Subject: Battery spraying drone for our dealers

We build knapsack and quad-bike sprayers and sell them through farm dealers. Growers with small, steep or wet fields now ask those dealers for a spraying multirotor drone. We would like you to design one. We expect to sell 800 a year.

It must carry 16 L (16 kg) of spray and be able to hover for 10 minutes fully loaded. We want at least 4 L/min through standard 110-degree flat-fan tips with a 15 mm flange, which our dealers stock, and an even band about 4 m wide from 2 m up. Dealers' chargers suit packs of 44.4 V nominal.

Growers will fly it from a trailer deck 2.1 m square, so the turning rotors must stay within that. Packed for the road it may take up 1.25 x 0.7 m of floor and stand 0.75 m high. Two people lift it, so no more than 28 kg with its battery in and no liquid. Packing it, taking the tank off to rinse and changing the battery must all be done by hand, without tools.

It will live in spray mist, fertiliser and dust, and be hosed down every evening. An aborted run means landing with a full tank; count on three times its weight on the landing gear.

Our factory cost target is 4,000 euros, battery included. We are an assembly shop with saws, drills and a few machine tools. We have no metal welder and cannot hire one, and any tooling has to pay for itself within two years' sales.

The designer's answer:

## What 16 kg of liquid asks for

I allow 23.6 kg for the aircraft with its battery. With the liquid that is 39.6 kg, and I size the rotors for 40 kg: 40 × 9.81 / 4 = 98 N each in hover. Gusts and climbing need far more, so the structure is worked at 172 N per rotor. The landing case is 3 × 39.6 × 9.81 = 1,165 N, or 291 N per leg.

## Four rotors on a 2.1 m deck

| Layout at the deck's limit | Largest rotor | Total disc area |
|---|---|---|
| Four in a square | 1.05 m | 3.5 m² |
| Six in a ring | 0.70 m | 2.3 m² |

Six rotors can survive losing one, but their smaller discs need about 22% more hover power (√1.5), and two more arms must be paid for and folded. Four win. The price is that a failed motor brings the aircraft down. The flight controller must therefore be set to hold it within 5 m of the ground, at no more than 6 m/s, and inside a mapped area that people stay out of, trailer included. The area reaches 10 m beyond the flight path: a fall from 5 m takes 1.0 s and carries the aircraft 6 m. The controller must also stop the other rotors when one fails. These settings aren't in the model yet.

The motors stand on a 990 mm square with 830 mm propellers. That leaves 160 mm between discs and spans 1,820 mm.

## Keeping the balance as the tank empties

The tank stands in the middle, and its sump passes down through the frame. The liquid's centre lies 16 mm ahead of the rotors' centre, so emptying it moves the balance by only about 6 mm (16 × 16 / 39.6) if the empty aircraft balances on the rotors' centre.

The battery stands upright under the tank's tail, 107 mm aft. Clear behind the tank it would sit at least 233 mm aft and pull the empty aircraft's balance back by some 43 mm (8 × 126 / 23.6). The chosen place means that the tank must come off before the battery.

## Folding arms beside a sump

The arms cannot meet in the middle, so they hinge at the frame's flanks. Folding down fails: the rear arms are 657 mm from hinge to motor, and the hinges are only 400 mm above the ground. They fold flat instead, the rear pair 31° inward and then the front pair 119° aft.

Each carbon tube, 35 × 31 mm, is bonded and bolted into an aluminium knuckle on an 8 mm pin. A spring plunger locks it open against a rubber pad, which takes up play.

| Rear arm at 172 N | Load | Result |
|---|---|---|
| Hinge moment | 172 × 0.657 | 113 N m |
| Hinge bushes, 35.6 mm apart | 3.2 kN on 8 × 10 mm | 40 MPa; rated 250 at rest |
| Plates, 49 mm between mid-planes | 2.3 kN on 8 × 3 mm | 96 MPa |
| Tube at its hose slot | 111 N m | about 94 MPa before the slot's stress peak |

## A frame without welding

Two 3 mm plates stand 46 mm apart on sawn rails, walls, bars and turned posts, all joined with screws. A welded tube frame is ruled out by the shop. A moulded carbon frame would need a large tool and much hand labour. The gap between the plates houses hinges, leads and receivers. The bottom plate is 7075; it also holds the arm locks.

## Rotors and battery

| Per rotor | Needed | Available |
|---|---|---|
| Hover | 98 N, 3.7 N m at 2,820 rpm | 4.5 N m continuous |
| Full throttle | 172 N, 6.5 N m at 3,730 rpm | 6.5 N m for 30 s |

The motors drive directly, without gears. The lift passes from the shaft through the lower of two 6001 bearings. Under full load the pack sags to about 40 V, and the thrust margin drops from 1.8 to about 1.6. With rotors only 70% efficient, 172 N would take about 7.2 N m, more than the motor has. Thrust would then peak at about 154 N, 1.5 times the 103 N of a 42.1 kg aircraft. Thrust and torque must be measured on a bench, and a stronger motor chosen if they fall short.

Twelve 3.7 V, 28 Ah cells give 44.4 V and 1,243 Wh. Hover takes 4 × 28 A × 44.4 V plus 100 W for the pumps, or 5.1 kW. Ten minutes uses about 845 Wh, 68% of the pack. Cells of 22 Ah would save 1.6 kg, but with rotors only 70% efficient and 24.5 kg empty, ten minutes would take about 99% of them, which leaves nothing to land with. The larger cells are 47 mm longer. The case can grow only downward, and its feet hang 183 mm above the ground. Full throttle draws 275 A; the cells allow 420 A and the plug 300 A for a minute. The pack's 250 A of fuses therefore carry an overload for seconds.

The blades pivot, so they fold for the road and centrifugal force straightens them.

## Getting liquid to eight tips

One pump feeds each arm. A shared pump would favour the front arms, whose hoses are shorter. Each pump gives 1.2 L/min at 3 bar, exactly what two 0.6 L/min tips take: 4.8 L/min in all. The tips of a pair stand 230 mm apart across the flight path. Anti-drip valves shut when a pump stops.

## Processes that suit 800 a year

| Pieces | Material | Process | What it asks of the shape |
|---|---|---|---|
| Plates, blade straps | 7075, 6061 | Laser cutting | Flat; hinge holes reamed afterwards |
| Rails, walls, knuckles, motor mounts, battery case | 6063, 6061 | Extrusion, then sawing, drilling or milling | One constant section |
| Bulkhead, cross bar, skids | 6061 | Sawn stock | Plain sections |
| Motor bases, bells, posts | 6061 | Turning | Round |
| Folded brackets, pump carrier | 5052 | Laser cutting and folding | 2 mm inside bends |
| Controller housings | A380 | Die casting | Draft; four per aircraft |
| Blades, battery guides | PA6-GF30 | Injection moulding | Draft |
| Nose | ASA | Injection moulding | 3 mm wall |
| Tank | HDPE | Rotomoulding | Generous radii, 3 mm wall |
| Tank necks | HDPE | Turning, then spin-welding | Accurate threads |

A blow-moulded tank would be quicker to make, but its mould is hard to repay in 1,600 tanks. Stators, magnet rings, pumps, arm tubes, receivers, radar and plugs are bought.

## Leads, hoses, assembly and service

Two AWG4 leads run under the left rail to a fused distribution board below the nose. AWG10 leads and an 8 mm hose run inside each arm, with slack at the hinge. A gasketed cover and a slit rubber comb shield the board.

The bottom plate is built up first, then landing gear, receivers, distribution board and pumps. The arms go in next. The hinge pins line up the top plate before it is screwed down. The flight controller and nose follow; battery, tank and propellers come last. In service, one plunger frees the tank and a leaf latch the battery; spray tips change with a bayonet cap.

## Check against the brief

| Target | Verdict |
|---|---|
| 16 L | To be tested by filling; estimated volume 16.8 L |
| 10 min loaded hover | To be tested. Ideal power is 851 W per rotor (98^1.5 / √(2 × 1.2 × 0.541)) against 1,093 W planned at the shaft: 78% rotor efficiency, which is optimistic. At 70%, and 26.1 kg empty, each rotor lifts 103 N on about 1,315 W. With motors and controllers 87% efficient the pack gives 4 × 1,315 / 0.87 + 100 W, or 6.1 kW. Ten minutes then takes about 1,020 Wh, 82% of the pack, and leaves 18% to land with. Each motor gives about 4.35 N m at 2,890 rpm, nearly all of its continuous 4.5 N m, so the motors' heat must be tested too |
| 4 L/min | 4.8 by rating; to be tested, as the pumps have no reserve for hose losses at 3 bar |
| Even 4 m band | To be tested in the downwash |
| 2.1 m deck | Met: 1.82 m |
| Packed 1.25 × 0.7 × 0.75 m | Met: about 1.11 × 0.61 × 0.67 m |
| 28 kg | To be weighed. 23.6 kg is planned, but the pieces and wiring may add up to 26.1 kg, at the cost of hover time |
| 44.4 V; 15 mm tips | Met: 12 × 3.7 V; the tips' flange is 15 mm |
| No tools | Met with hand-pulled plungers, snap clips and a thumb latch, but the tank comes off before the battery |
| Landing at three times weight | To be tested. A skid struck in mid-span sees about 106 MPa at 39.6 kg, and 113 MPa at 42.1 kg (106 × 42.1 / 39.6). On a slope one skid may take it all: 226 MPa, too near the 240 MPa at which 6061-T6 yields. The skid needs a thicker wall |
| Mist, chemicals, hosing | To be tested, above all on the open motors; their 6001 bearings must be specified with seals |
| No metal welding | Met: metal parts are screwed, pressed, clamped or bonded |
| 4,000 euros, two-year tooling | Not costed. Screwed frame, extrusions, folded brackets and rotomoulded tank serve it, but parts, moulds and dies must be priced before release |

The main structural risk is the blade's neck. At 3,900 rpm a blade pulls with about 2.3 kN, some 29 MPa there, and lift adds more in bending. That bending, less what the pull relieves, is still to be calculated, and the neck thickened if it is too much. It also needs spin and fatigue tests. The motor bearings' centres are only 15 mm apart, so gust loads on the hub need testing too.

design.py (build123d, millimetres) builds the pieces and their assembly, and ends with product, the parts list, where each made piece names the folder of its shop programs. Its other words: bodies: what moves as one, the first standing still; joins: how the copies of a body hold; joints: a tree, each at 0 in the pose drawn; after: joints that move first; holds_by: the pair that keeps a setting, or hand, or load; stops: copies that meet at the end of a range; followers: pushed along until they touch; cables: drawn only; order: each copy with the way it comes from, and how far; show: about six seconds of the product at work; comes_out: pulls right out; bends: pressed aside as the other moves; limbs: a latch, tab or flap that bends as part of its piece; carries: the load of its use; yearly: how many are made in a year; spec: the ratings, loads, sizes and flows of such a product; drives: what moves each axis; tools: tool points with their payload; balances: it walks, flies, swims or balances; harnesses: wires and cables with their ends, holds and runs, cut to length. Part 1 of 4:

FILE: design.py
"""Four-rotor crop sprayer, 16 L. The nose points to -x, the aircraft's left is -y."""

import functools
import math
from collections import namedtuple

from build123d import *


# ---------------------------------------------------------------- layout
ARM_Z = 400  # centre line of the arms
MOTOR_XY = 495  # the motors stand on a square
FRONT_SWEEP, REAR_SWEEP = 56, 34  # arms off the long axis
FRONT_REACH, REAR_REACH = 455, 657  # hinge to motor
FRONT_FOLD, REAR_FOLD = 119, 31  # until a rear arm lies in its clip on the rail, and a front arm in its clip on the rear arm
PROP_ANGLES = (62, 95, 62, 162)
CLOCKWISE = (True, False, False, True)
ARMS = ("front left", "front right", "rear left", "rear right")
SIDES = (-1, 1)
DRAFT = 1

# ---------------------------------------------------------------- holes and outlines
UP, DOWN, AFT, FORE, RIGHT, LEFT = (0, 0, 1), (0, 0, -1), (1, 0, 0), (-1, 0, 0), (0, 1, 0), (0, -1, 0)
ON_FLOOR = (Align.CENTER, Align.CENTER, Align.MIN)
PITCH = {2.5: 0.45, 3: 0.5, 4: 0.7, 5: 0.8, 6: 1, 10: 1.5}  # ISO metric coarse
CLEAR = {2.5: 2.9, 3: 3.4, 4: 4.5, 5: 5.5, 6: 6.6}

Drilled = namedtuple("Drilled", "at along d depth tap tap_depth sink", defaults=(0, 0, 0))


def sin(degrees):
    return math.sin(math.radians(degrees))


def cos(degrees):
    return math.cos(math.radians(degrees))


def tan(degrees):
    return math.tan(math.radians(degrees))


def tapped(at, along, size, length):
    """A tapped hole, drilled three pitches deeper than its thread."""
    return Drilled(at, along, round(size - PITCH[size], 2), round(length + 3 * PITCH[size], 1), size, length)


def drill(holes):
    """Cuts the holes from the part that is being built."""
    tools = []
    for hole in holes:
        mouth = Plane(origin=hole.at, z_dir=hole.along)
        steps = [(hole.tap / 2, 0), (hole.tap / 2, hole.tap_depth), (hole.d / 2, hole.tap_depth)] if hole.tap else [(hole.d / 2, 0)]
        if hole.sink:
            steps = [(hole.sink / 2, 0), (hole.d / 2, (hole.sink - hole.d) / 2)]
        section = Face(Wire.make_polygon([(r, 0, z) for r, z in [(0, 0), *steps, (hole.d / 2, hole.depth), (0, hole.depth)]]))
        tools.append(mouth * Solid.revolve(section, 360, Axis.Z))
    add(tools, mode=Mode.SUBTRACT)


def rod(d, length, at=(0, 0, 0), along=UP, taper=0, mode=Mode.ADD):
    """A round boss or core that starts at a point and narrows by its draft."""
    foot = Plane(origin=at, z_dir=along)
    add(Solid.make_cone(d / 2, d / 2 - length * tan(taper), length, foot) if taper else Solid.make_cylinder(d / 2, length, foot), mode=mode)


def outline(corners, inset=0.0):
    """A face through corners (x, y) or (x, y, radius), drawn smaller all round by inset."""
    points = [Vector(*corner[:2]) for corner in corners]
    hand = math.copysign(1, sum(points[k - 1].cross(points[k]).Z for k in range(len(points))))
    arcs = []
    for k, corner in enumerate(corners):
        before, after = (points[k] - points[k - 1]).normalized(), (points[(k + 1) % len(points)] - points[k]).normalized()
        turn = math.atan2(before.cross(after).Z, before.dot(after))
        inward, convex = Vector(0, 0, hand).cross(before + after).normalized(), math.copysign(1, turn * hand)
        point = points[k] + inward * (inset / math.cos(turn / 2))
        radius = corner[2] - inset * convex if len(corner) > 2 and corner[2] else 0
        leg, crown = radius * abs(math.tan(turn / 2)), convex * radius * (1 / math.cos(turn / 2) - 1)
        arcs.append((point - before * leg, point + inward * crown, point + after * leg) if radius > 0 else (point,))
    edges = []
    for k, arc in enumerate(arcs):
        edges.append(Edge.make_line(arcs[k - 1][-1], arc[0]))
        if len(arc) > 1:
            edges.append(Edge.make_three_point_arc(*arc))
    face = Face(Wire(edges))
    return face if face.normal_at().Z > 0 else -face


def both_sides(half):
    """The corners of a half outline and their mirror images across the x axis."""
    return [*half, *[(c[0], -c[1], *c[2:]) for c in reversed(half)]]


def oblong(x0, x1, y0, y1, radius=0):
    return [(x0, y0, radius), (x1, y0, radius), (x1, y1, radius), (x0, y1, radius)]


def pad(corners, z0, z1, taper=0, inset=0.0, plane=Plane.XY, mode=Mode.ADD):
    """Extrudes an outline from z0 to z1, where its draft has made it smaller."""
    foot = plane.offset(z0) * outline(corners, inset)
    if taper:
        loft([foot, plane.offset(z1) * outline(corners, inset + abs(z1 - z0) * tan(taper))], ruled=True, mode=mode)
    else:
        extrude(foot, z1 - z0, dir=plane.z_dir, mode=mode)


def turned(profile, mode=Mode.ADD):
    """Revolves corners (radius, z) about z."""
    revolve(Plane.XZ * outline(profile), Axis.Z, mode=mode)


def crowned(middle, flank, half, plan, edge, inset):
    """A body whose side outline falls from the middle to the flanks, cut to its plan, with rounded edges."""
    with BuildPart(mode=Mode.PRIVATE) as body:
        loft([Plane.XZ * outline(middle, inset), Plane.XZ.offset(half) * outline(flank, inset)], ruled=True)
        extrude(outline(both_sides(plan), inset), 400, both=True, mode=Mode.INTERSECT)
        fillet(body.edges(Select.NEW), edge - inset)
        mirror(about=Plane.XZ)
    return body.part


def on_circle(d, count, start=0):
    return [(d / 2 * cos(start + 360 * k / count), d / 2 * sin(start + 360 * k / count)) for k in range(count)]


# ---------------------------------------------------------------- standard parts
HEADS = {"ISO4762": {3: (5.5, 3, 2.5), 4: (7, 4, 3), 5: (8.5, 5, 4)},
         "ISO7380": {3: (5.7, 1.65, 2), 4: (7.6, 2.2, 2.5), 5: (9.5, 2.75, 3), 6: (10.5, 3.3, 4)},
         "ISO10642": {4: (8.96, 2.48, 2.5), 5: (11.2, 3.1, 3)}}  # across, high, key


@functools.cache
def make_screw(name):
    standard, size = name.split()
    d, length = map(float, size.lstrip("M").split("x"))
    with BuildPart() as screw:
        if standard == "TAPPING":
            turned([(0, -length), (0.1 * d, -length), (d / 2, 0.8 * d - length), (d / 2, 0), (0.95 * d, 0), (0.95 * d, 0.48 * d), (0.63 * d, 0.83 * d), (0, 0.83 * d)])
            with Locations((0, 0, 0.83 * d)):
                Box(d, 0.2 * d, d, mode=Mode.SUBTRACT)
                Box(0.2 * d, d, d, mode=Mode.SUBTRACT)
        else:
            across, high, key = HEADS[standard][d]
            head = {"ISO4762": [(d / 2, 0), (across / 2, 0), (across / 2, 0.9 * high), (0.45 * across, high), (0, high)],
                    "ISO7380": [(d / 2, 0), (across / 2, 0), (0.48 * across, 0.35 * high), (0.25 * across, high), (0, high)],
                    "ISO10642": [(d / 2, -high), (across / 2, 0), (0, 0)]}[standard]
            turned([(0, -length), (0.38 * d, -length), (d / 2, 0.12 * d - length), *head])
            with BuildSketch(Plane.XY.offset(head[-1][1])):
                RegularPolygon(key / 2, 6, major_radius=False)
            extrude(amount=-0.55 * high, mode=Mode.SUBTRACT)
    return screw.part


def ring(outside, bore, high):
    with BuildPart() as washer:
        Cylinder(outside / 2, high, align=ON_FLOOR)
        Hole(bore / 2)
    return washer.part


def o_ring(bore, cord):
    with BuildPart() as rubber:
        Torus((bore + cord) / 2, cord / 2)
    return rubber.part


def dowel(d, length):
    with BuildPart() as pin:  # ISO 2338 m6
        rod(d, length)
        chamfer(pin.edges().filter_by(GeomType.CIRCLE), d / 10)
    return pin.part


SEAL_T, SEAL_SET = 1, 0.8  # the flat gaskets of the controller housings, free and squeezed
SPONGE_T, SPONGE_SET = 2.5, 1.6  # those under moulded covers, of soft self-adhesive closed-cell EPDM foam


def flat_gasket(corners, holes, window, thick=SEAL_T):
    with BuildPart() as gasket:
        pad(corners, 0, thick)
        pad(window, 0, thick, mode=Mode.SUBTRACT)
        for d, spots in holes:
            drill([Drilled((x, y, 0), UP, d, thick) for x, y in spots])
    return gasket.part


def make_skid_nut():
    with BuildPart() as nut:  # ISO 10511 M4
        with BuildSketch():
            RegularPolygon(3.5, 6, major_radius=False)
        extrude(amount=3.2)
        rod(6.6, 1.8, (0, 0, 3.2), taper=15)
        Hole(2)
    return nut.part


CLINCH = {3: (4.2, 6.3, 1.5), 4: (5.4, 7.9, 2), 6: (8.7, 11, 4)}  # shank, body, height


def make_clinch_nut(size):
    shank, body, high = CLINCH[size]
    with BuildPart() as nut:
        turned([(size / 2, -0.9), (shank / 2, -0.9), (shank / 2, 0), (body / 2, 0), (body / 2, high), (size / 2, high)])
    return nut.part


STANDOFF_D, STANDOFF_H = 4.2, 12


def make_standoff():
    return ring(STANDOFF_D, 3, STANDOFF_H)


GROMMET_LIP = 1.5


def grommet(hole, bore, panel):
    """Sits in a hole through a panel from z = 0 up."""
    r, rim, low, high = hole / 2, hole / 2 + 2, -GROMMET_LIP, panel + GROMMET_LIP
    with BuildPart() as rubber:
        turned([(bore / 2, low, 1), (rim, low, 1), (rim, 0), (r, 0), (r, panel), (rim, panel), (rim, high, 1), (bore / 2, high, 1)])
    return rubber.part


def make_tie_mount():
    with BuildPart() as mount:
        Box(12.5, 12.5, 1.2, align=ON_FLOOR)
        Box(8, 4, 4, align=ON_FLOOR)
        with Locations((0, 0, 1.2)):
            Box(4.5, 5, 1.6, align=ON_FLOOR, mode=Mode.SUBTRACT)
    return mount.part


LOOP_Z, ARM_BUNDLE = 24, 10.8


def make_cable_standoff():
    with BuildPart() as clip:
        Box(12.5, 12.5, 1.2, align=ON_FLOOR)
        rod(3.6, LOOP_Z)
        rod(14.4, 4, (-2, 0, LOOP_Z), AFT)
        rod(ARM_BUNDLE, 4, (-2, 0, LOOP_Z), AFT, mode=Mode.SUBTRACT)
    return clip.part


def strip(line, thickness, radius):
    """The section of a bent sheet, from the corners of its middle line and its inside radius."""
    points, faces = [Vector(*p) for p in line], {1: [], -1: []}
    for k, point in enumerate(points):
        before = (point - points[k - 1] if k else points[1] - point).normalized()
        after = (points[k + 1] - point).normalized() if k + 1 < len(points) else before
        turn = math.atan2(before.cross(after).Z, before.dot(after))
        for side in faces:
            corner = point + Vector(0, 0, side).cross(before + after).normalized() * (thickness / 2 / math.cos(turn / 2))
            faces[side].append((corner.X, corner.Y, 0 if abs(turn) < 1e-6 else radius + thickness * (turn * side < 0)))
    return faces[1] + faces[-1][::-1]


# ---------------------------------------------------------------- arm hinges
TUBE_D, TUBE_BORE = 35, 31
PLATE_T, FRAME_H = 3, 46  # the two plates, and the room between them
DECK_Z, ROOF_Z = ARM_Z - FRAME_H / 2, ARM_Z + FRAME_H / 2
BELLY_Z, TOP_Z = DECK_Z - PLATE_T, ROOF_Z + PLATE_T
PIVOT_OFFSET, LUG_R, KNUCKLE_HALF = 26, 8, 21.8  # the pin stands aft of the tube
FRONT_GRIP, REAR_GRIP = (-50, -4), (-68, -22)  # where the knuckles hold their tubes
FRONT_BOLT, REAR_BOLT, BOLT_RISE = -20, -42, 11
FRONT_LOCK, REAR_LOCK, LOCK_SEAT_D, LOCK_SEAT_DEPTH = (-43, -14), (-60, 17), 5.2, 7.2  # where the lock pins enter the knuckles
PIN_D, BUSH_D, BUSH_L, BUSH_FLANGE, BUSH_PRESS = 8, 10, 10, 1, 0.05
LOCKED_Z = ROOF_Z - BUSH_FLANGE - KNUCKLE_HALF  # the rotor lifts its knuckle against the top plate
CONE = 1 / tan(59)  # depth of a drill's point for each mm of radius


def arm_place(k):
    """Origin on the tube's axis beside the hinge pin, x outward along the arm."""
    front, side = k < 2, SIDES[k % 2]
    heading = side * (180 - FRONT_SWEEP if front else REAR_SWEEP)
    return Pos(-MOTOR_XY if front else MOTOR_XY, side * MOTOR_XY, LOCKED_Z) * Rot(0, 0, heading) * Pos(-REACH[k], 0, 0)


def spot(place, x=0.0, y=0.0, z=0.0):
    """A point of a placed piece, in the product's frame."""
    return [round(v, 3) for v in (place * Pos(x, y, z)).position]


def way(place, x=0.0, y=0.0, z=0.0):
    """A direction of a placed piece, in the product's frame."""
    return [round(v, 6) for v in ((place * Pos(x, y, z)).position - place.position).normalized()]


REACH = (FRONT_REACH, FRONT_REACH, REAR_REACH, REAR_REACH)
GRIP = (FRONT_GRIP, FRONT_GRIP, REAR_GRIP, REAR_GRIP)
ARM = [arm_place(k) for k in range(4)]
KNUCKLE = [ARM[k] * Rot(180 * (k % 2), 0, 0) for k in range(4)]  # turned over on the right
PIVOTS = [spot(place, 0, PIVOT_OFFSET)[:2] for place in KNUCKLE]
LOCKS = [spot(KNUCKLE[k], *(FRONT_LOCK if k < 2 else REAR_LOCK))[:2] for k in range(4)]
FOLD = (FRONT_FOLD, FRONT_FOLD, REAR_FOLD, REAR_FOLD)
FOLDED = [Pos(*PIVOTS[k]) * Rot(0, 0, -SIDES[k % 2] * FOLD[k]) * Pos(*PIVOTS[k]).inverse() * ARM[k] for k in range(4)]


def knuckle_section(grip):
    tail, mouth = grip
    flank, web = PIVOT_OFFSET + LUG_R, PIVOT_OFFSET - LUG_R
    return [(tail, -KNUCKLE_HALF, 3), (mouth, -KNUCKLE_HALF, 2), (mouth, web, 0.4), (LUG_R, web, 7), (LUG_R, flank, 7), (tail, flank, 3)]


def knuckle_bolts(at):
    return [hole for side in SIDES for hole in (Drilled((at, -KNUCKLE_HALF, side * BOLT_RISE), RIGHT, CLEAR[4], KNUCKLE_HALF + 10),
                                                tapped((at, 10, side * BOLT_RISE), RIGHT, 4, 15))]


def knuckle(grip, bolt, lock):
    with BuildPart() as block:
        pad(knuckle_section(grip), -KNUCKLE_HALF, KNUCKLE_HALF)
        drill([Drilled((grip[0], 0, 0), AFT, TUBE_D + 0.1, 80, sink=TUBE_D + 1.1), *knuckle_bolts(bolt)])
        for side in SIDES:
            drill([Drilled((0, PIVOT_OFFSET, side * KNUCKLE_HALF), (0, 0, -side), BUSH_D, 2 * KNUCKLE_HALF, sink=BUSH_D + 1)])
            seat = Plane((*lock, side * KNUCKLE_HALF), z_dir=(0, 0, -side))
            with Locations(seat):
                Cylinder(LOCK_SEAT_D / 2, LOCK_SEAT_DEPTH, align=ON_FLOOR, mode=Mode.SUBTRACT)
            with Locations(seat.offset(LOCK_SEAT_DEPTH)):
                Cone(LOCK_SEAT_D / 2, 0, LOCK_SEAT_D / 2 * CONE, align=ON_FLOOR, mode=Mode.SUBTRACT)
    return block.part


def make_front_knuckle():
    return knuckle(FRONT_GRIP, FRONT_BOLT, FRONT_LOCK)


def make_rear_knuckle():
    return knuckle(REAR_GRIP, REAR_BOLT, REAR_LOCK)


def make_hinge_bush():
    r = (BUSH_D + BUSH_PRESS) / 2
    with BuildPart() as bush:
        turned([(PIN_D / 2, BUSH_FLANGE - BUSH_L), (r, BUSH_FLANGE - BUSH_L), (r, 0), (7.5, 0), (7.5, BUSH_FLANGE), (PIN_D / 2, BUSH_FLANGE)])
    return bush.part


PIN_L, PIN_HEAD, PIN_PLAY = FRAME_H + 2 * PLATE_T, (12, 2), 0.04
PIN_HOLE = tapped((0, 0, -PIN_L), UP, 5, 11)


def make_hinge_pin():
    r = (PIN_D - PIN_PLAY) / 2
    with BuildPart() as pin:
        turned([(0, -PIN_L), (r - 0.5, -PIN_L), (r, 0.5 - PIN_L), (r, 0), (PIN_HEAD[0] / 2, 0), (PIN_HEAD[0] / 2, PIN_HEAD[1]), (0, PIN_HEAD[1])])
        drill([PIN_HOLE])
    return pin.part


LOCK_NUT_D, LOCK_NUT_HEAD, LOCK_NUT_L, LOCK_NUT_PRESS = 14, 16.4, 12, 0.05  # in a reamed hole
LOCK_THREAD, LOCK_PIN, LOCK_STROKE = (10, 1), 5, 8  # index plunger M10x1
LOCK_BODY, LOCK_KNOB = 28, (19, 14)


def make_lock_nut():
    """Pressed in until its head lies in the countersink."""
    r, head, bore = (LOCK_NUT_D + LOCK_NUT_PRESS) / 2, LOCK_NUT_HEAD / 2, LOCK_THREAD[0] / 2
    with BuildPart() as nut:
        turned([(bore, -LOCK_NUT_L), (r - 0.3, -LOCK_NUT_L), (r - 0.3, -PLATE_T - 1), (r, -PLATE_T), (r, r - head), (head - 0.2, -0.2), (head - 0.2, 0), (bore, 0)])
    return nut.part


def make_lock_body():
    """z = 0 is its tip, flush with the nut's head."""
    with BuildPart() as body:
        rod(LOCK_THREAD[0], LOCK_BODY, along=DOWN)
        with BuildSketch(Plane.XY.offset(-LOCK_NUT_L)):
            RegularPolygon(6, 6, major_radius=False)
        extrude(amount=-6)
        Hole(LOCK_PIN / 2 + 0.03)
    return body.part


def make_lock_pin():
    """The body's spring drives it home; until it is, the knob stands out by the stroke."""
    r, knob, foot = LOCK_PIN / 2, LOCK_KNOB[0] / 2, -LOCK_BODY - LOCK_KNOB[1]
    with BuildPart() as pin:
        turned([(0, LOCK_STROKE), (r - 0.5, LOCK_STROKE), (r, LOCK_STROKE - 0.5), (r, -LOCK_BODY), (6, -LOCK_BODY), (6, foot + 7, 2), (knob, foot + 5, 1.5), (knob, foot, 3),
                (0, foot)])
    return pin.part


# ---------------------------------------------------------------- landing gear
LEG_D, LEG_WALL, LEG_R, LEG_SPLAY, LEG_FOOT = 25, 1.5, 90, 16, 55
FRONT_RAKE, REAR_RAKE = 60, 55  # legs against the skids
FRONT_KNEE, REAR_KNEE = -283, 276  # where the bends begin
SKID_D, SKID_WALL, SKID_Y, SKID_GAP = 28, 1.3, 200, 2
COLLAR_D, COLLAR_BORE, COLLAR_L, COLLAR_INSET = 52, 27, 58, 26
SKID_Z = COLLAR_D / 2
SKID_L = REAR_KNEE - FRONT_KNEE - 2 * SKID_GAP
TAIL_X = 176  # rear face of the frame
SPIGOT_D, SPIGOT_L = LEG_D - 2 * LEG_WALL - 0.3, 40  # bonded into the legs
FRONT_HEAD, REAR_HEAD = (32, 15), (30, 23)  # the spigots' heads: across, and long on the axis
SPIGOT_BORE = (14, 30)
BEAM = (40, 240, 8)  # ties the front legs together under the bottom plate, as the cross bar does the rear ones
LEG_DOWEL, DOWEL_SEAT = (6, 12), 5.5  # two keep each rear leg from twisting on the cross bar


def leg_place(front, side):
    """Origin where the bend begins, x out of the skid, y up the leaning plane of the loop."""
    out, up = Vector(-1 if front else 1, 0, 0), Vector(0, -side * sin(LEG_SPLAY), cos(LEG_SPLAY))
    return Plane((FRONT_KNEE if front else REAR_KNEE, side * SKID_Y, SKID_Z), out, out.cross(up)).location


def shin_place(front, side):
    """Origin where the bend ends, z up the straight of the leg."""
    rake = FRONT_RAKE if front else REAR_RAKE
    return leg_place(front, side) * Plane((LEG_R * sin(rake), LEG_R * (1 + cos(rake)), 0), UP, (-cos(rake), sin(rake), 0)).location


def shin_length(front):
    """From the bend to the face of the frame that carries the leg."""
    shin = Plane(shin_place(front, -1))
    return (BELLY_Z - BEAM[2] - shin.origin.Z) / shin.z_dir.Z if front else (TAIL_X - shin.origin.X) / shin.z_dir.X


def spigot_place(front, side):
    """Origin in the slanted face, z up the leg; that face's normal leans toward +x."""
    top = Plane(shin_place(front, side) * Pos(0, 0, shin_length(front)))
    normal = Vector(UP if front else FORE)
    return Plane(top.origin, normal - top.z_dir * normal.dot(top.z_dir), top.z_dir).location


def spigot_slant(front):
    return Vector(UP if front else FORE).get_angle(Plane(shin_place(front, -1)).z_dir)


def on_slant(front, spots):
    """Mouths in the slanted face, each with the way in."""
    face = Rot(0, spigot_slant(front), 0)
    return [(tuple((face * Pos(x, y)).position), tuple(-face.z_axis.direction)) for x, y in spots]


def spigot_holes(front):
    return [tapped(*mouth, 5 if front else 6, 10.5 if front else 11.5) for mouth in on_slant(front, [(-3, -8), (-3, 8), (10, 0)] if front else [(3, -6.5), (3, 6.5)])]


DOWEL_HOLES = [Drilled(*mouth, LEG_DOWEL[0], DOWEL_SEAT + 0.5) for mouth in on_slant(False, [(-9, 0), (17, 0)])]


def leg_spigot(front):
    across, long = FRONT_HEAD if front else REAR_HEAD
    tip = -long - SPIGOT_L
    with BuildPart() as spigot:
        turned([(0, tip), (SPIGOT_D / 2 - 1, tip), (SPIGOT_D / 2, tip + 1), (SPIGOT_D / 2, -long), (across / 2, -long), (across / 2, spigot_crown(front)),
                (0, spigot_crown(front))])
        split(bisect_by=Plane(Rot(0, spigot_slant(front), 0)), keep=Keep.BOTTOM)
        drill([*spigot_holes(front), *([] if front else DOWEL_HOLES), Drilled((0, 0, tip), UP, *SPIGOT_BORE)])
    return spigot.part


def spigot_crown(front):
    """The parted end leaves a land on the slant's tip."""
    return math.floor((FRONT_HEAD if front else REAR_HEAD)[0] / 2 * tan(spigot_slant(front)) - 0.5)


def make_front_spigot():
    return leg_spigot(True)


def make_rear_spigot():
    return leg_spigot(False)


def leg_straight(front):
    return round(shin_length(front) - (FRONT_HEAD if front else REAR_HEAD)[1] - 0.5, 1)


def leg(front):
    rake = FRONT_RAKE if front else REAR_RAKE
    with BuildPart() as tube:
        with BuildLine() as path:
            Line((-LEG_FOOT, 0), (0, 0))
            knee = JernArc((0, 0), (1, 0), LEG_R, 180 - rake)
            PolarLine(knee @ 1, leg_straight(front), 180 - rake)
        with BuildSketch(Plane.YZ.offset(-LEG_FOOT)):
            Circle(LEG_D / 2)
            Circle(LEG_D / 2 - LEG_WALL, mode=Mode.SUBTRACT)
        sweep(path=path.line)
        with Locations((-COLLAR_INSET, 0)):
            Hole(CLEAR[4] / 2)
    return tube.part


def make_front_leg():
    return leg(True)


def make_rear_leg():
    return leg(False)


SKID_HOLES = [Drilled((side * (SKID_L / 2 + SKID_GAP - COLLAR_INSET), 0, SKID_D / 2), DOWN, CLEAR[4], SKID_D) for side in SIDES]


def make_skid():
    with BuildPart() as skid:
        with BuildSketch(Plane.YZ):
            Circle(SKID_D / 2)
            Circle(SKID_D / 2 - SKID_WALL, mode=Mode.SUBTRACT)
        extrude(amount=SKID_L / 2, both=True)
        drill(SKID_HOLES)
    return skid.part


def make_skid_collar():
    """Three ribs to stand on; the bolt's head and nut lie in the middle one and keep it in place."""
    bore, hub, rib, end = COLLAR_BORE / 2, 19, COLLAR_D / 2, COLLAR_L / 2
    half = [(rib, 7, 2.5), (hub, 8, 1.5), (hub, 16, 1.5), (rib, 17, 3), (rib, 25, 3), (hub - 2, 26, 1), (hub - 2, end, 1), (bore, end)]
    with BuildPart() as collar:
        turned(both_sides(half))
        rod(9, COLLAR_D + 2, (-rib - 1, 0, 0), AFT, mode=Mode.SUBTRACT)
    return collar.part


# ---------------------------------------------------------------- frame
FRAME_HALF, WALL_T = 130, 4
WALL_X, WALL_RIBS, WALL_PORTS, PORT_Y = (-205, -121), (-187, -125), (-160, -134), 124
WALL_SCREW_X, STOP_SCREW = -196, (-185, 114)
RAIL_X, RAIL_Y, RAIL_WEB, RAIL_FLANGE, RAIL_SCREWS = (-20, 166), (100, 114), 3, 6, (-10, 70, 150)
BAR_T, BULKHEAD_X, BULKHEAD_SCREW, CROSS_SCREWS = 10, -77, 42, (58, 107)
POST_D, POSTS = 9, [(-286, 32), (-150, 58)]
BATTERY_X, BATTERY_L, BATTERY_W = 107, 90, 193
GUIDE_SCREWS, GUIDE_SCREW_Z = (15, 69, 113), 389
SOCKET_HALF, SOCKET_SCREWS, LATCH_SCREWS = 34, (26.5, 400), (9, 392)  # y and z
HUB_X, HUB_SCREWS = -352, [(-30, 40), (22, 30.5)]  # distribution board
CARRIER_X, CARRIER_SCREWS = -165, [(-9, 104), (13, 104)]
CAMERA_SCREWS = [(-372, 0), (-340, 0)]
LEAD_GROMMET, CAMERA_GROMMET, PUMP_GROMMET, GROMMET_HOLE = (-352, -44), (-272, 0), (-135, 36), 26
COUPLING_X, METER_THREAD = -101, 16  # M16x1.5
CATCH_X, CATCH_SCREWS = 2, (-10, 14)  # the tank's lock under the right rail
RAIL_CLIP = spot(FOLDED[3], 176)  # where the rail's clip takes the folded rear tube
PLATE_SCREWS = both_sides([*[(x, PORT_Y) for x in WALL_PORTS], STOP_SCREW, *[(x, sum(RAIL_Y) / 2) for x in RAIL_SCREWS],
                           (BULKHEAD_X, BULKHEAD_SCREW), *[(TAIL_X - BAR_T / 2, y) for y in CROSS_SCREWS], *POSTS])
PLATE_EDGE = [(-233, 122, 8), (-229, 143, 9), (-211, 143, 7), (-205, FRAME_HALF, 3), (-84, FRAME_HALF, 10), (-52, 117, 20), (-26, 117, 20), (-14, RAIL_Y[1], 20),
              (TAIL_X, RAIL_Y[1], 2)]
DECK_EDGE = [(-394, 56, 8), (-350, 84, 40), (-305, 104, 40)]
ROOF_EDGE = [(-294, 46, 6), (-262, 56, 10), (-250, 112, 10)]
WINDOW_HALF = 91.5
# sump and battery pass here; two horns between them close round the sump's rear corners
SUMP_WINDOW = [(-69.5, WINDOW_HALF, 39.5), (55.5, WINDOW_HALF, 28.5), (55.5, 60, 2), (60.5, 60, 2), (60.5, 83, 1), (58, 85, 1), (58, RAIL_Y[0], 0.5),
               (TAIL_X - BAR_T, RAIL_Y[0], 1.5)]
COVER_SCREWS = both_sides([(-356, 73), (-314, 73)])
NOSE_TAB_SCREW = (-385, 0)


def end_holes(spots, length=9):
    """M4 from below and from above, for the screws of both plates."""
    return [tapped((x, y, side * FRAME_H / 2), (0, 0, -side), 4, length) for x, y in spots for side in SIDES]


def frame_plate(front_edge, holes):
    with BuildPart() as plate:
        pad(both_sides(front_edge + PLATE_EDGE), 0, PLATE_T)
        pad(both_sides(SUMP_WINDOW), 0, PLATE_T, mode=Mode.SUBTRACT)
        drill([Drilled((x, y, PLATE_T), DOWN, d, PLATE_T) for d, spots in [(CLEAR[4], PLATE_SCREWS), (PIN_D, PIVOTS), *holes] for x, y in spots])
    return plate.part


SPIGOT_SINKS = [Drilled((*spot(spigot_place(True, side), *hole.at)[:2], PLATE_T), DOWN, CLEAR[5], PLATE_T, sink=11.2) for side in SIDES for hole in spigot_holes(True)]
LOCK_SINKS = [Drilled((x, y, PLATE_T), DOWN, LOCK_NUT_D, PLATE_T, sink=LOCK_NUT_HEAD) for x, y in LOCKS]
STANDOFFS = [(HUB_X + x, y) for x, y in both_sides(HUB_SCREWS)]
DECK_NUTS = [*[(CARRIER_X + x, y) for x, y in both_sides(CARRIER_SCREWS)], *CAMERA_SCREWS]
COVER_NUTS = [*COVER_SCREWS, NOSE_TAB_SCREW]
GROMMETS, TIGHT_GROMMETS = [CAMERA_GROMMET, *both_sides([PUMP_GROMMET])], [LEAD_GROMMET, (COUPLING_X, 0)]
CATCH_SPOTS = [(x, sum(RAIL_Y) / 2) for x in CATCH_SCREWS]
BELLY_SCREWS = [at for at in PLATE_SCREWS if at not in CATCH_SPOTS]


def make_bottom_plate():
    with BuildPart() as plate:
        add(frame_plate(DECK_EDGE, [(CLINCH[6][0], [spot(LINK_ANTENNA)[:2]]), (CLINCH[4][0], DECK_NUTS), (CLINCH[3][0], COVER_NUTS), (STANDOFF_D, STANDOFFS),
                                    (GROMMET_HOLE, GROMMETS + TIGHT_GROMMETS), (CLEAR[4], CATCH_SPOTS[1:])]))
        drill(SPIGOT_SINKS + LOCK_SINKS)
    return plate.part


def make_top_plate():
    with BuildPart() as plate:
        add(frame_plate(ROOF_EDGE, [(34, [(COUPLING_X, 0)])]))
        pad(oblong(-205, -125, -48, 48, 16), 0, PLATE_T, mode=Mode.SUBTRACT)  # hand hole over the receivers
        drill(CHEEK_TAPS)
    return plate.part


BEAM_X = round(spigot_place(True, 1).position.X)
BEAM_HOLES = [Drilled((hole.at[0] - BEAM_X, hole.at[1], BEAM[2] / 2), DOWN, d, BEAM[2])
              for d, holes in ((CLEAR[5], SPIGOT_SINKS), (LOCK_NUT_D + 0.5, LOCK_SINKS[:2])) for hole in holes]


def make_leg_beam():
    with BuildPart() as bar:
        Box(*BEAM)
        drill(BEAM_HOLES)
    return bar.part


CATCH_ANGLE, CATCH_L, CATCH_DROP = (20, 30, 3), 36, 18
CATCH = Pos(CATCH_X, WINDOW_HALF, BELLY_Z) * Rot(0, 180, 0)
CATCH_SEAT = Drilled((0, 0, CATCH_DROP), RIGHT, LOCK_NUT_D, CATCH_ANGLE[2], sink=LOCK_NUT_HEAD)
CATCH_HOLES = [Drilled((CATCH_X - x, y - WINDOW_HALF, 0), UP, CLEAR[4], CATCH_ANGLE[2]) for x, y in CATCH_SPOTS]


def make_lock_bracket():
    """An angle whose hanging leg carries the tank's lock."""
    wide, high, wall = CATCH_ANGLE
    with BuildPart() as angle:
        pad([(0, 0), (wide, 0), (wide, wall), (wall, wall), (wall, high), (0, high)], -CATCH_L / 2, CATCH_L / 2, plane=Plane.YZ)
        drill([CATCH_SEAT, *CATCH_HOLES])
    return angle.part


def wall_section():
    """The right wall from above, outer face on y = 0: two ribs outside, two screw ports inside."""
    port = PORT_Y - FRAME_HALF - 4.5
    inside = [c for x in WALL_PORTS for c in ((x - 4.5, -WALL_T, 1), (x - 4.5, port, 4), (x + 4.5, port, 4), (x + 4.5, -WALL_T, 1))]
    outside = [c for x in WALL_RIBS[::-1] for c in ((x + 2.5, 0, 0.5), (x + 2, 1.5, 0.8), (x - 2, 1.5, 0.8), (x - 2.5, 0, 0.5))]
    return [(WALL_X[0], -WALL_T, 2), *inside, (WALL_X[1], -WALL_T, 2), (WALL_X[1], 0, 0.5), *outside, (WALL_X[0], 0, 0.5)]


WALL_HOLES = [*end_holes([(x, PORT_Y - FRAME_HALF) for x in WALL_PORTS]), *[Drilled((WALL_SCREW_X, 0, side * BOLT_RISE), LEFT, CLEAR[4], WALL_T) for side in SIDES]]


def make_side_wall():
    with BuildPart() as wall:
        pad(wall_section(), -FRAME_H / 2, FRAME_H / 2)
        drill(WALL_HOLES)
    return wall.part


STOP_PAD, STOP_PAD_SET = (20, 10, 4), 3.2  # free, and squeezed by the locked arm
STOP_SPAN, STOP_GAP = (-16, -28, -40), 0.5  # the front stop's nose, step and end along the knuckle's flank, and the over-travel at its nose
FLANK = PIVOT_OFFSET + LUG_R
PAD_SEAT = FLANK + STOP_PAD_SET


def make_stop_pad():
    """It yields until the lock pin enters, and then keeps the knuckle pressed against the pin."""
    with BuildPart() as rubber:
        with BuildSketch():
            RectangleRounded(*STOP_PAD[:2], 2)
        extrude(amount=STOP_PAD[2])
    return rubber.part


def stop_section():
    """Its slanted face lies along the flank of the open front knuckle, and is stepped back for the pad."""
    nose, step, end = STOP_SPAN
    near, edge, root, far = (spot(KNUCKLE[1], u, v)[:2] for u, v in ((nose, FLANK + STOP_GAP), (step, FLANK + STOP_GAP), (step, PAD_SEAT), (end, PAD_SEAT)))
    back = STOP_SCREW[0] + 6
    return [(near[0], FRAME_HALF - WALL_T, 0.5), (*near, 0.5), (*edge, 0.5), (*root, 0.5), (*far, 1), (back, far[1], 4), (back, FRAME_HALF - WALL_T, 0.5)]


STOP_RELIEFS = [Drilled((-196, 115, side * FRAME_H / 2), (0, 0, -side), CLEAR[4], 2) for side in SIDES]  # for the tip of the nose bracket's screw
STOP_HOLES = [*end_holes([STOP_SCREW], 10), *[Drilled((WALL_SCREW_X, FRAME_HALF - WALL_T, side * BOLT_RISE), LEFT, 3.3, 8.3, 4, 7.1) for side in SIDES]]


def make_arm_stop():
    with BuildPart() as stop:
        pad(stop_section(), -FRAME_H / 2, FRAME_H / 2)
        drill(STOP_HOLES + STOP_RELIEFS)
        with Locations(*[Plane(hole.at, z_dir=hole.along).offset(hole.depth) for hole in STOP_RELIEFS]):
            Cone(CLEAR[4] / 2, 0, CLEAR[4] / 2 * CONE, align=ON_FLOOR, mode=Mode.SUBTRACT)
    return stop.part


def rail_section():
    """The right rail from behind, outer face on y = 0, open toward the battery."""
    wide, high = RAIL_Y[1] - RAIL_Y[0], FRAME_H / 2
    return both_sides([(0, high, 0.5), (-wide, high, 0.5), (-wide, high - RAIL_FLANGE, 1), (-RAIL_WEB, high - RAIL_FLANGE, 1)])


def rail_holes(side):
    middle = (RAIL_Y[0] - RAIL_Y[1]) / 2
    return [*end_holes([(x, middle) for x in RAIL_SCREWS], RAIL_FLANGE + 2), *[Drilled((x, 0, GUIDE_SCREW_Z - ARM_Z), LEFT, CLEAR[4], RAIL_WEB) for x in GUIDE_SCREWS],
            Drilled((RAIL_CLIP[0], 0, RAIL_CLIP[2] - ARM_Z), LEFT, CLEAR[4], RAIL_WEB),
            *[tapped((x, middle, -FRAME_H / 2), UP, 4, RAIL_FLANGE + 2) for x in CATCH_SCREWS[1:] if side > 0]]


def rail(side):
    with BuildPart() as channel:
        pad(rail_section(), *RAIL_X, plane=Plane.YZ)
        drill(rail_holes(side))
    return channel.part


def make_right_rail():
    return rail(1)


def mirrored(part, plane=Plane.XZ):
    with BuildPart() as other:
        mirror(part, plane)
    return other.part


def make_left_rail():
    return mirrored(rail(-1))


REAR_SEAT = spot(KNUCKLE[3], 0, PAD_SEAT)
BULKHEAD_HALF = REAR_SEAT[1] + (BULKHEAD_X - REAR_SEAT[0]) * tan(REAR_SWEEP)  # its mitred ends carry the rear knuckles' stop pads
FRONT_STOP, REAR_STOP = sum(STOP_SPAN[1:]) / 2, (BULKHEAD_X - REAR_SEAT[0]) / cos(REAR_SWEEP)  # the pads' middles along the flanks
STOP_PADS = [KNUCKLE[k] * Plane((FRONT_STOP if k < 2 else REAR_STOP, PAD_SEAT, 0), UP, LEFT).location for k in range(4)]
BULKHEAD_HOLES = end_holes(both_sides([(0, BULKHEAD_SCREW)]))


def make_bulkhead():
    with BuildPart() as bar:
        pad(both_sides([(side * BAR_T / 2, BULKHEAD_HALF + side * BAR_T / 2 * tan(REAR_SWEEP)) for side in SIDES]), -FRAME_H / 2, FRAME_H / 2)
        drill(BULKHEAD_HOLES)
    return bar.part


REAR_LEG_SCREWS = [spot(spigot_place(False, side), *hole.at)[1:] for side in SIDES for hole in spigot_holes(False)]
LEG_DOWELS = [spot(spigot_place(False, side), *hole.at)[1:] for side in SIDES for hole in DOWEL_HOLES]
CROSS_SEATS = [Drilled((BAR_T / 2, y, z - ARM_Z), FORE, LEG_DOWEL[0] + 0.05, BAR_T) for y, z in LEG_DOWELS]
CROSS_HOLES = [*end_holes(both_sides([(0, y) for y in CROSS_SCREWS])),
               *[Drilled((-BAR_T / 2, y, z - ARM_Z), AFT, CLEAR[6], BAR_T) for y, z in REAR_LEG_SCREWS],
               *[tapped((-BAR_T / 2, side * y, z - ARM_Z), AFT, size, BAR_T + 2) for size, (y, z) in ((4, SOCKET_SCREWS), (3, LATCH_SCREWS)) for side in SIDES]]


def make_cross_bar():
    with BuildPart() as bar:
        Box(BAR_T, 2 * RAIL_Y[1], FRAME_H)
        drill(CROSS_HOLES + CROSS_SEATS)
    return bar.part


POST_HOLES = end_holes([(0, 0)])


def make_frame_post():
    with BuildPart() as post:
        Cylinder(POST_D / 2, FRAME_H)
        chamfer(post.edges().filter_by(GeomType.CIRCLE), 0.4)
        drill(POST_HOLES)
    return post.part


TANK_PAD, TANK_PADS = (44, 12, 4), [(-130, 96), (30, 107)]


def make_tank_pad():
    with BuildPart() as rubber:
        with BuildSketch():
            RectangleRounded(*TANK_PAD[:2], 3)
        extrude(amount=TANK_PAD[2])
    return rubber.part


# ---------------------------------------------------------------- motor pods (origin on the tube's axis under the shaft, x outward)
POD = [ARM[k] * Pos(REACH[k], 0, 0) for k in range(4)]
TUBE_END = 49
POD_X, POD_HALF, POD_FLOOR, POD_TOP = (-74, 42), 28, 22, 45
POD_SCREWS = both_sides([(-68, 23.5), (36, 23.5)])
SLEEVE_D, SLEEVE_X, SLEEVE_SLOTS, SLOT_W, SLOT_TOP, SADDLE_Z = 41, -44, (-28, -6), 2, 12, 14
CLAMP_GAP, CLAMP_HALF, CLAMP_LOW, CLAMP_Z, CLAMP_SCREWS = 3, 9, -30, -25, (-33.5, -17, 4, 24)
LEAD_SLOT = (-47, 34, 16)  # middle, length, width: leads rise from the tube to the controller
HOSE_SLOTS, HOSE_OUT, HOSE_SLOT = (44, 24), -76, (34, 11)  # front and rear way in, way out, size
STEM_X, STEM_SCREWS = -12, both_sides([(-27.5, 5), (26, 5)])
LAMP_SCREW_Y = 5
ANTENNA_U, BUMPER_U, COAX_HOLE = 207, 66, 7
MOUNT_DOWEL, MOUNT_DOWEL_X = (4, 8), 14  # sets the mount upright on its tube and at its reach


def arm_tube(k):
    bolt = FRONT_BOLT if k < 2 else REAR_BOLT
    with BuildPart() as tube:
        with BuildSketch(Plane.YZ.offset(GRIP[k][0])):
            Circle(TUBE_D / 2)
            Circle(TUBE_BORE / 2, mode=Mode.SUBTRACT)
        extrude(amount=REACH[k] + TUBE_END - GRIP[k][0])
        with BuildSketch():
            with Locations((HOSE_SLOTS[k // 2], 0), (REACH[k] + HOSE_OUT, 0)):
                SlotOverall(*HOSE_SLOT)
        extrude(amount=-TUBE_D, mode=Mode.SUBTRACT)
        with BuildSketch():
            with Locations((REACH[k] + LEAD_SLOT[0], 0)):
                SlotOverall(*LEAD_SLOT[1:])
        extrude(amount=TUBE_D, mode=Mode.SUBTRACT)
        drill([Drilled((bolt, -TUBE_D / 2, side * BOLT_RISE), RIGHT, 4.2, TUBE_D) for side in SIDES])
        drill([Drilled((REACH[k] + MOUNT_DOWEL_X, 0, 0), UP, MOUNT_DOWEL[0] + 0.1, TUBE_D)])
        if k > 1:
            with Locations((ANTENNA_U, 0)):
                Hole(COAX_HOLE / 2)
    return tube.part


BUNG_U, BUNG_L, COAX_D, COAX_Y = (-34, -58), 6, 1.8, 10  # front and rear


def make_tube_bung():
    with BuildPart() as bung:
        turned([(ARM_BUNDLE / 2, 0, 2), (TUBE_BORE / 2 + 0.4, 0, 1), (TUBE_BORE / 2 + 0.4, BUNG_L, 1), (ARM_BUNDLE / 2, BUNG_L, 2)])
        with GridLocations(0, 2 * COAX_Y, 1, 2):
            Hole(COAX_D / 2)
    return bung.part


HOSE_D, MAIN_HOSE_D, HOSE_SLANT, HOSE_SEAT = 8, 12, 30, -16


def make_hose_seal():
    """Fills a slot under the tube, and grips the hose that rises through it toward +x."""
    with BuildPart() as seal:
        with BuildSketch(Plane.XY.offset(-TUBE_D / 2 - 1)):
            SlotOverall(HOSE_SLOT[0] + 1, HOSE_SLOT[1] + 1)
        extrude(amount=5)
        chamfer(seal.edges().filter_by(Plane.XY), 0.6)
        slant = Vector(cos(HOSE_SLANT), 0, sin(HOSE_SLANT))
        rod(HOSE_D - 0.2, 40, Vector(0, 0, HOSE_SEAT) - slant * 20, slant, mode=Mode.SUBTRACT)
    return seal.part


def make_front_tube():
    return arm_tube(0)


def make_rear_tube():
    return arm_tube(2)


def mount_section():
    """The extrusion: a sleeve with a table on top and a keel below, which is slit into two clamping lugs."""
    with BuildSketch(mode=Mode.PRIVATE) as section:
        Circle(SLEEVE_D / 2)
        add(outline([(-POD_HALF, POD_FLOOR, 0.5), (-POD_HALF, POD_FLOOR - 3, 1), (-16, POD_FLOOR - 3, 2), (-16, 0), (16, 0), (16, POD_FLOOR - 3, 2),
                     (POD_HALF, POD_FLOOR - 3, 1), (POD_HALF, POD_FLOOR, 0.5)]))
        add(outline(oblong(-CLAMP_HALF, CLAMP_HALF, CLAMP_LOW, 0, 0.5)))
        Circle(TUBE_D / 2 + 0.08, mode=Mode.SUBTRACT)
        with PolarLocations(TUBE_D / 2 - 0.4, 5, -30, 300):  # relief grooves let the sleeve close evenly
            Circle(1, mode=Mode.SUBTRACT)
    return section.face()


MOUNT_HOLES = [*[Drilled((x, -CLAMP_HALF, CLAMP_Z), RIGHT, CLEAR[4], CLAMP_HALF - 0.6) for x in CLAMP_SCREWS],
               *[Drilled((x, CLAMP_HALF, CLAMP_Z), LEFT, 3.3, CLAMP_HALF + 2, 4, CLAMP_HALF + 0.5) for x in CLAMP_SCREWS],
               *[tapped((STEM_X + x, y, CLAMP_LOW), UP, 3, 6) for x, y in STEM_SCREWS],
               *[tapped((POD_X[1], side * LAMP_SCREW_Y, CLAMP_Z), FORE, 3, 7) for side in SIDES]]
MOUNT_SEAT = Drilled((MOUNT_DOWEL_X, 0, POD_FLOOR), DOWN, MOUNT_DOWEL[0], 10)


def make_motor_mount():
    with BuildPart() as mount:
        extrude(Plane.YZ.offset(POD_X[0]) * mount_section(), POD_X[1] - POD_X[0], dir=AFT)
        pad(oblong(POD_X[0], SLEEVE_X, -POD_HALF, POD_HALF), CLAMP_LOW, SADDLE_Z, mode=Mode.SUBTRACT)
        pad(oblong(*POD_X, -CLAMP_GAP / 2, CLAMP_GAP / 2), CLAMP_LOW, 0, mode=Mode.SUBTRACT)
        for x in SLEEVE_SLOTS:
            pad(oblong(x - SLOT_W / 2, x + SLOT_W / 2, -POD_HALF, POD_HALF), CLAMP_LOW, SLOT_TOP, mode=Mode.SUBTRACT)
        with BuildSketch():
            with Locations((LEAD_SLOT[0], 0)):
                SlotOverall(*LEAD_SLOT[1:])
        extrude(amount=POD_FLOOR, mode=Mode.SUBTRACT)
        drill([*MOUNT_HOLES, MOUNT_SEAT, *[Drilled((x, y, POD_FLOOR), DOWN, CLEAR[3], 4) for x, y in POD_SCREWS]])
    return mount.part


POD_WALL, POD_ROOF, HUMP_X, HUMP_TOP, HUMP_HALF = 2, 3, -51, 54, 17
MOTOR_SCREWS = on_circle(42, 4, 45)
PHASE_X, PHASE_HOLE = 31.3, 13
BOARD_T, BOARD_HOLE = 1.6, 3.2
ESC_Z, ESC_SCREWS = 36.4, [(-32, -20), (-32, 20), (24, -20), (24, 20)]
HEAT_PAD, HEAT_PAD_T, PEDESTAL_Z = oblong(-13, 19, -9, 9, 2), 1.5, 40  # the transistors' metal tops squeeze the pad against the pedestal
POD_FOOT, POD_PLAN = POD_FLOOR + SEAL_SET, oblong(*POD_X, -POD_HALF, POD_HALF, 5)
HUMP_RIBS = (-9, 0, 9)
POD_HOLES = [*[Drilled((x, y, POD_TOP - POD_ROOF), UP, CLEAR[4], POD_ROOF, sink=9) for x, y in MOTOR_SCREWS],
             Drilled((PHASE_X, 0, POD_TOP), DOWN, PHASE_HOLE, POD_ROOF + 0.5),
             *[tapped((x, y, POD_FOOT), UP, 3, 7.5) for x, y in POD_SCREWS],
             *[Drilled((x, y, ESC_Z + BOARD_T), UP, 2.5, 6.5, 3, 5.4) for x, y in ESC_SCREWS]]

def pod_casting():
    hump = oblong(POD_X[0] + 1.5, HUMP_X, -HUMP_HALF, HUMP_HALF, 4)
    ceiling, x0, x1, y = POD_TOP - POD_ROOF, POD_X[0] + POD_WALL, POD_X[1] - POD_WALL, POD_HALF - POD_WALL
    room = both_sides([(x0, y - 7, 2), (x0 + 8, y - 7, 3.5), (x0 + 8, y, 2), (x1 - 8, y, 2), (x1 - 8, y - 7, 3.5), (x1, y - 7, 2)])
    with BuildPart(mode=Mode.PRIVATE) as casting:
        pad(POD_PLAN, POD_FOOT, POD_TOP, taper=1.2)
        pad(hump, POD_TOP, HUMP_TOP, taper=2)
        fillet(casting.edges().group_by(Axis.Z)[-1], 2)
        for y in HUMP_RIBS:
            pad(oblong(POD_X[0] + 4.5, HUMP_X - 3, y - 1.2, y + 1.2, 1), HUMP_TOP, HUMP_TOP + 1.5, taper=8)
        pad(room, POD_FOOT, ceiling, taper=2.2, mode=Mode.SUBTRACT)
        pad(hump, ceiling, HUMP_TOP - POD_WALL, taper=3, inset=POD_WALL, mode=Mode.SUBTRACT)  # two of the capacitors stand here
        pad(HEAT_PAD, ceiling, PEDESTAL_Z, taper=7, inset=-0.25)
        for x, y in ESC_SCREWS:
            rod(7, ceiling - ESC_Z - BOARD_T, (x, y, ceiling), DOWN, taper=5)
            rod(7, 1.5, (x, y, POD_TOP), taper=20)
    return casting.part


def make_controller_housing():
    with BuildPart() as housing:
        add(pod_casting())
        drill(POD_HOLES)
    return housing.part


def make_housing_gasket():
    """Shuts the housing's foot. The leads are potted in its window with silicone, which is left out"""
    return flat_gasket(POD_PLAN, [(CLEAR[3], POD_SCREWS)], oblong(-50, -31, -6, 6, 5.5))


def bare_board(corners, screws, *wire_holes):
    with BuildPart() as board:
        pad(corners, 0, BOARD_T)
        drill([Drilled((x, y, 0), UP, d, BOARD_T) for d, spots in ((BOARD_HOLE, screws), *wire_holes) for x, y in spots])
    return board.part


ESC_EDGE = both_sides([(-70.5, 17.5, 2), (-62.5, 17.5, 4), (-62.5, 24.5, 2), (30.5, 24.5, 2), (30.5, 17.5, 4), (38.5, 17.5, 2)])
ARM_LEADS, ARM_LEAD_HOLE, PHASE_LEAD_HOLE, LAMP_LEAD_X = both_sides([(-41, 3.1)]), 3.4, 2.8, -34  # wires soldered through the board
PHASE_LEADS = [(PHASE_X + x, y) for x, y in ((2.1, -2.4), (2.1, 2.4), (-2.1, 0))]


def make_speed_controller():
    return bare_board(ESC_EDGE, ESC_SCREWS, (ARM_LEAD_HOLE, ARM_LEADS), (PHASE_LEAD_HOLE, PHASE_LEADS))


def make_heat_pad():
    with BuildPart() as rubber:
        pad(HEAT_PAD, 0, HEAT_PAD_T)
    return rubber.part


def make_phase_seal():
    with BuildPart() as seal:  # the silicone that pots the leads in it is left out
        r = PHASE_HOLE / 2
        turned([(5.5, -POD_ROOF - 1), (r + 0.5, -POD_ROOF - 1), (r + 0.5, -POD_ROOF), (r + 0.2, -POD_ROOF), (r + 0.2, 0), (5.5, 0)])
    return seal.part


# ---------------------------------------------------------------- motors (z = 0 is the top of the housing)
SHAFT_D, BEARING_D, BEARING_W, RING_D = 12, 28, 8, 17.1  # 6001 bearings
SEAT_D = BEARING_D - 0.02  # N7
FLANGE_D, FLANGE_H, HUB_D, HUB_H, HUB_BORE = 50, 7.5, 36, 30, 24
LOWER_BEARING, UPPER_BEARING = 7, HUB_H - BEARING_W
STATOR_D, STATOR_H, SLOTS, MAGNETS = 84, 24, 36, 42
BELL_D, YOKE_BORE, YOKE_Z, BELL_Z, BELL_TOP, FAN_TOP, FAN_SLOTS, FAN_W = 96, 91, 4, 35, 41, 38, 18, 11
BELL_LIP, BELL_BOSS, FAN_BORE = 3, 32, 84
PROP_SCREWS = on_circle(23, 4, 45)
SHAFT_HEAD, SHAFT_PRESS = (15, 3), 0.04
BASE_HOLES = [tapped((x, y, 0), UP, 4, FLANGE_H + 1.5) for x, y in MOTOR_SCREWS]
SHAFT_HOLE = tapped((0, 0, LOWER_BEARING + 0.2), UP, 5, 10)
RETAINER, SPACER = (17, CLEAR[5], 2), (16, SHAFT_D + 0.1, UPPER_BEARING - LOWER_BEARING - BEARING_W)


def make_motor_base():
    seat, bore, shoulder = SEAT_D / 2, HUB_BORE / 2, LOWER_BEARING + BEARING_W
    with BuildPart() as base:
        turned([(seat + 0.5, 0), (FLANGE_D / 2, 0), (FLANGE_D / 2, FLANGE_H), (HUB_D / 2, FLANGE_H), (HUB_D / 2, HUB_H - 0.5), (HUB_D / 2 - 0.5, HUB_H),
                (seat + 0.5, HUB_H),
                (seat, HUB_H - 0.5), (seat, UPPER_BEARING), (bore, UPPER_BEARING), (bore, shoulder), (seat, shoulder), (seat, 0.5)])
        drill(BASE_HOLES)
    return base.part


def bearing_ring(outside, bore):
    with BuildPart() as race:
        add(ring(outside, bore, BEARING_W))
        chamfer([e for e in race.edges().filter_by(GeomType.CIRCLE) if abs(e.radius - RING_D / 2) > 0.5], 0.3)
    return race.part


def make_bearing_outer():
    return bearing_ring(BEARING_D, RING_D + 0.1)


def make_bearing_inner():
    return bearing_ring(RING_D, SHAFT_D)


def make_stator():
    with BuildPart() as stator:
        with BuildSketch():
            Circle(29)
            with PolarLocations(35, SLOTS):
                Rectangle(STATOR_D - 70, 3)
            Circle(HUB_D / 2 + 0.03, mode=Mode.SUBTRACT)
        extrude(amount=STATOR_H)
        chamfer(stator.edges().filter_by(GeomType.CIRCLE).sort_by(SortBy.RADIUS)[:2], 0.5)
        with BuildSketch(Plane.XY.offset(-2.5)):  # the coils
            with PolarLocations(35, SLOTS):
                Trapezoid(6.4, 10, 85, rotation=90)
        extrude(amount=STATOR_H + 5)
    return stator.part


def make_magnet_ring():
    with BuildPart() as rotor:
        add(ring(BELL_D, YOKE_BORE, BELL_Z - YOKE_Z))
        with BuildSketch(Plane.XY.offset(FLANGE_H - YOKE_Z)):
            with PolarLocations(STATOR_D / 2 + 2.2, MAGNETS):
                Rectangle(3.2, 5.2)
        extrude(amount=STATOR_H)
    return rotor.part


BELL_PROFILE = [(SHAFT_D / 2, HUB_H), (8, HUB_H), (8, BELL_Z - BELL_LIP), (YOKE_BORE / 2 - 0.53, BELL_Z - BELL_LIP), (YOKE_BORE / 2 - 0.03, BELL_Z - BELL_LIP + 0.5),
                (YOKE_BORE / 2 - 0.03, BELL_Z), (BELL_D / 2, BELL_Z), (BELL_D / 2, BELL_TOP - 1.5), (BELL_D / 2 - 1.5, BELL_TOP), (SHAFT_D / 2, BELL_TOP)]


def make_motor_bell():
    """The slots in its rim pump air up through the windings."""
    with BuildPart() as bell:
        turned(BELL_PROFILE)
        with BuildSketch(Plane.XY.offset(HUB_H)):
            Circle(FAN_BORE / 2)
            with PolarLocations(BELL_D / 2 - 3, FAN_SLOTS):
                Rectangle(12, FAN_W)
            Circle(BELL_BOSS / 2, mode=Mode.SUBTRACT)
        extrude(amount=FAN_TOP - HUB_H, mode=Mode.SUBTRACT)
        with Locations(*PROP_SCREWS):
            Hole(4 / 2, BELL_TOP)
    return bell.part


SHAFT_PROFILE = [(SHAFT_D / 2 - 0.5, LOWER_BEARING + 0.2), (SHAFT_D / 2, LOWER_BEARING + 0.7), (SHAFT_D / 2, HUB_H), ((SHAFT_D + SHAFT_PRESS) / 2, HUB_H + 1),
                 ((SHAFT_D + SHAFT_PRESS) / 2, BELL_TOP), (SHAFT_HEAD[0] / 2, BELL_TOP), (SHAFT_HEAD[0] / 2, BELL_TOP + SHAFT_HEAD[1])]


def make_motor_shaft():
    """Its head takes the lift from the bell and centres the propeller."""
    with BuildPart() as shaft:
        turned([(0, SHAFT_PROFILE[0][1]), *SHAFT_PROFILE, (0, SHAFT_PROFILE[-1][1])])
        drill([SHAFT_HOLE])
    return shaft.part


def make_bearing_spacer():
    return ring(*SPACER)


def make_shaft_retainer():
    return ring(*RETAINER)


# ---------------------------------------------------------------- folding propellers
BLADE_PIVOT, BLADE_LAG, BLADE_LEAD = 31, 138, 146  # a blade swings back to the hub and forward to the strap
HUB_T, STRAP_T, ROOT_T, ROOT_D, SHIM_T, BLADE_SLEEVE = 9, 3, 7, 26, 1, 10
HUB_EDGE = both_sides([(-42, 9, 8), (-14, 15, 30), (14, 15, 30), (42, 9, 8)])
STRAP_EDGE = both_sides([(-42, 12, 10), (0, 6, 60), (42, 12, 10)])
BLADE_RING, RING_GROOVE = (16, 2), 1.4  # O-ring in the root's upper groove: it sets the folding friction
HUB_POCKET = (14, 4)  # half length and depth of the step that the screw heads lie in
PROP = [POD[k] * Pos(0, 0, POD_TOP) * Rot(0, 0, PROP_ANGLES[k] - POD[k].orientation.Z) for k in range(4)]
# from the pivot: station, leading edge, trailing edge, thickness, pitch angle, rise
BLADE = [(8, 9, -9, 5.6, 0, 0), (26, 12, -13, 5.4, 5, 0), (46, 17, -22, 5, 14, 1), (70, 22, -34, 4.8, 19, 1.5), (100, 24, -42, 4.6, 19, 2), (140, 24, -41, 4.4, 15, 2.5),
         (185, 22, -37, 4, 12, 4), (235, 20, -32, 3.6, 10, 6), (285, 17, -26, 3.1, 8.5, 8.5), (325, 14, -22, 2.6, 7.5, 11), (360, 9, -18, 2.1, 7, 13),
         (384, 0, -14, 1.6, 6.5, 14.5)]
CAMBER, CAMBER_STATIONS = 0.055, (26, 100)  # of the chord; it grows from nothing between these stations
AEROFOIL = [(0, 0, 0), (0.03, 0.24, -0.17), (0.12, 0.46, -0.32), (0.3, 0.62, -0.38), (0.55, 0.55, -0.3), (0.8, 0.32, -0.17), (1, 0, 0)]  # chord, back, face
TRAILING_T = 0.8


def blade_section(row, hand):
    """Back and face of the blade at one station, each from the leading to the trailing edge."""
    x, lead, trail, thick, pitch, rise = row
    arch = CAMBER * (lead - trail) * min(max((x - CAMBER_STATIONS[0]) / (CAMBER_STATIONS[1] - CAMBER_STATIONS[0]), 0), 1)
    curves = []
    for side in (1, 2):
        spots = [(lead + (trail - lead) * p[0], 4 * arch * p[0] * (1 - p[0]) + p[side] * (thick - 0.3) + (1.5 - side) * TRAILING_T * p[0]) for p in AEROFOIL]
        curves.append(Edge.make_spline([Vector(x, hand * y, rise + y * tan(pitch) + z) for y, z in spots], parameters=[math.sqrt(p[0]) for p in AEROFOIL]))
    return curves


def blade_root():
    """The eye, cored out from both sides between its two bearing rings."""
    r, bore, top, floor = ROOT_D / 2, BLADE_SLEEVE / 2 + 0.1, ROOT_T / 2, ROOT_T / 2 - RING_GROOVE
    with BuildPart(mode=Mode.PRIVATE) as eye:
        for side in SIDES:
            pad(oblong(-r, r, -r, r, r - 2.5), 0, side * top, taper=2)
    with BuildPart(mode=Mode.PRIVATE) as cores:
        for side in SIDES:
            turned([(0, 0), (bore, 0), (bore + 0.04, side * top), (7.5, side * top), (7.7, side * floor, 0.5), (10.3, side * floor, 0.5), (10.5, side * top),
                    (10.5, side * (top + 1)), (0, side * (top + 1))])
    return eye.part, cores.part


def blade(hand):
    eye, cores = blade_root()
    with BuildPart() as wing:
        loft([Face(Wire([back, Edge.make_line(back @ 1, face @ 1), face])) for back, face in (blade_section(row, hand) for row in BLADE)])
        add(eye)
        add(cores, mode=Mode.SUBTRACT)
    return wing.part


def make_blade_ccw():
    return blade(1)


def make_blade_cw():
    return blade(-1)
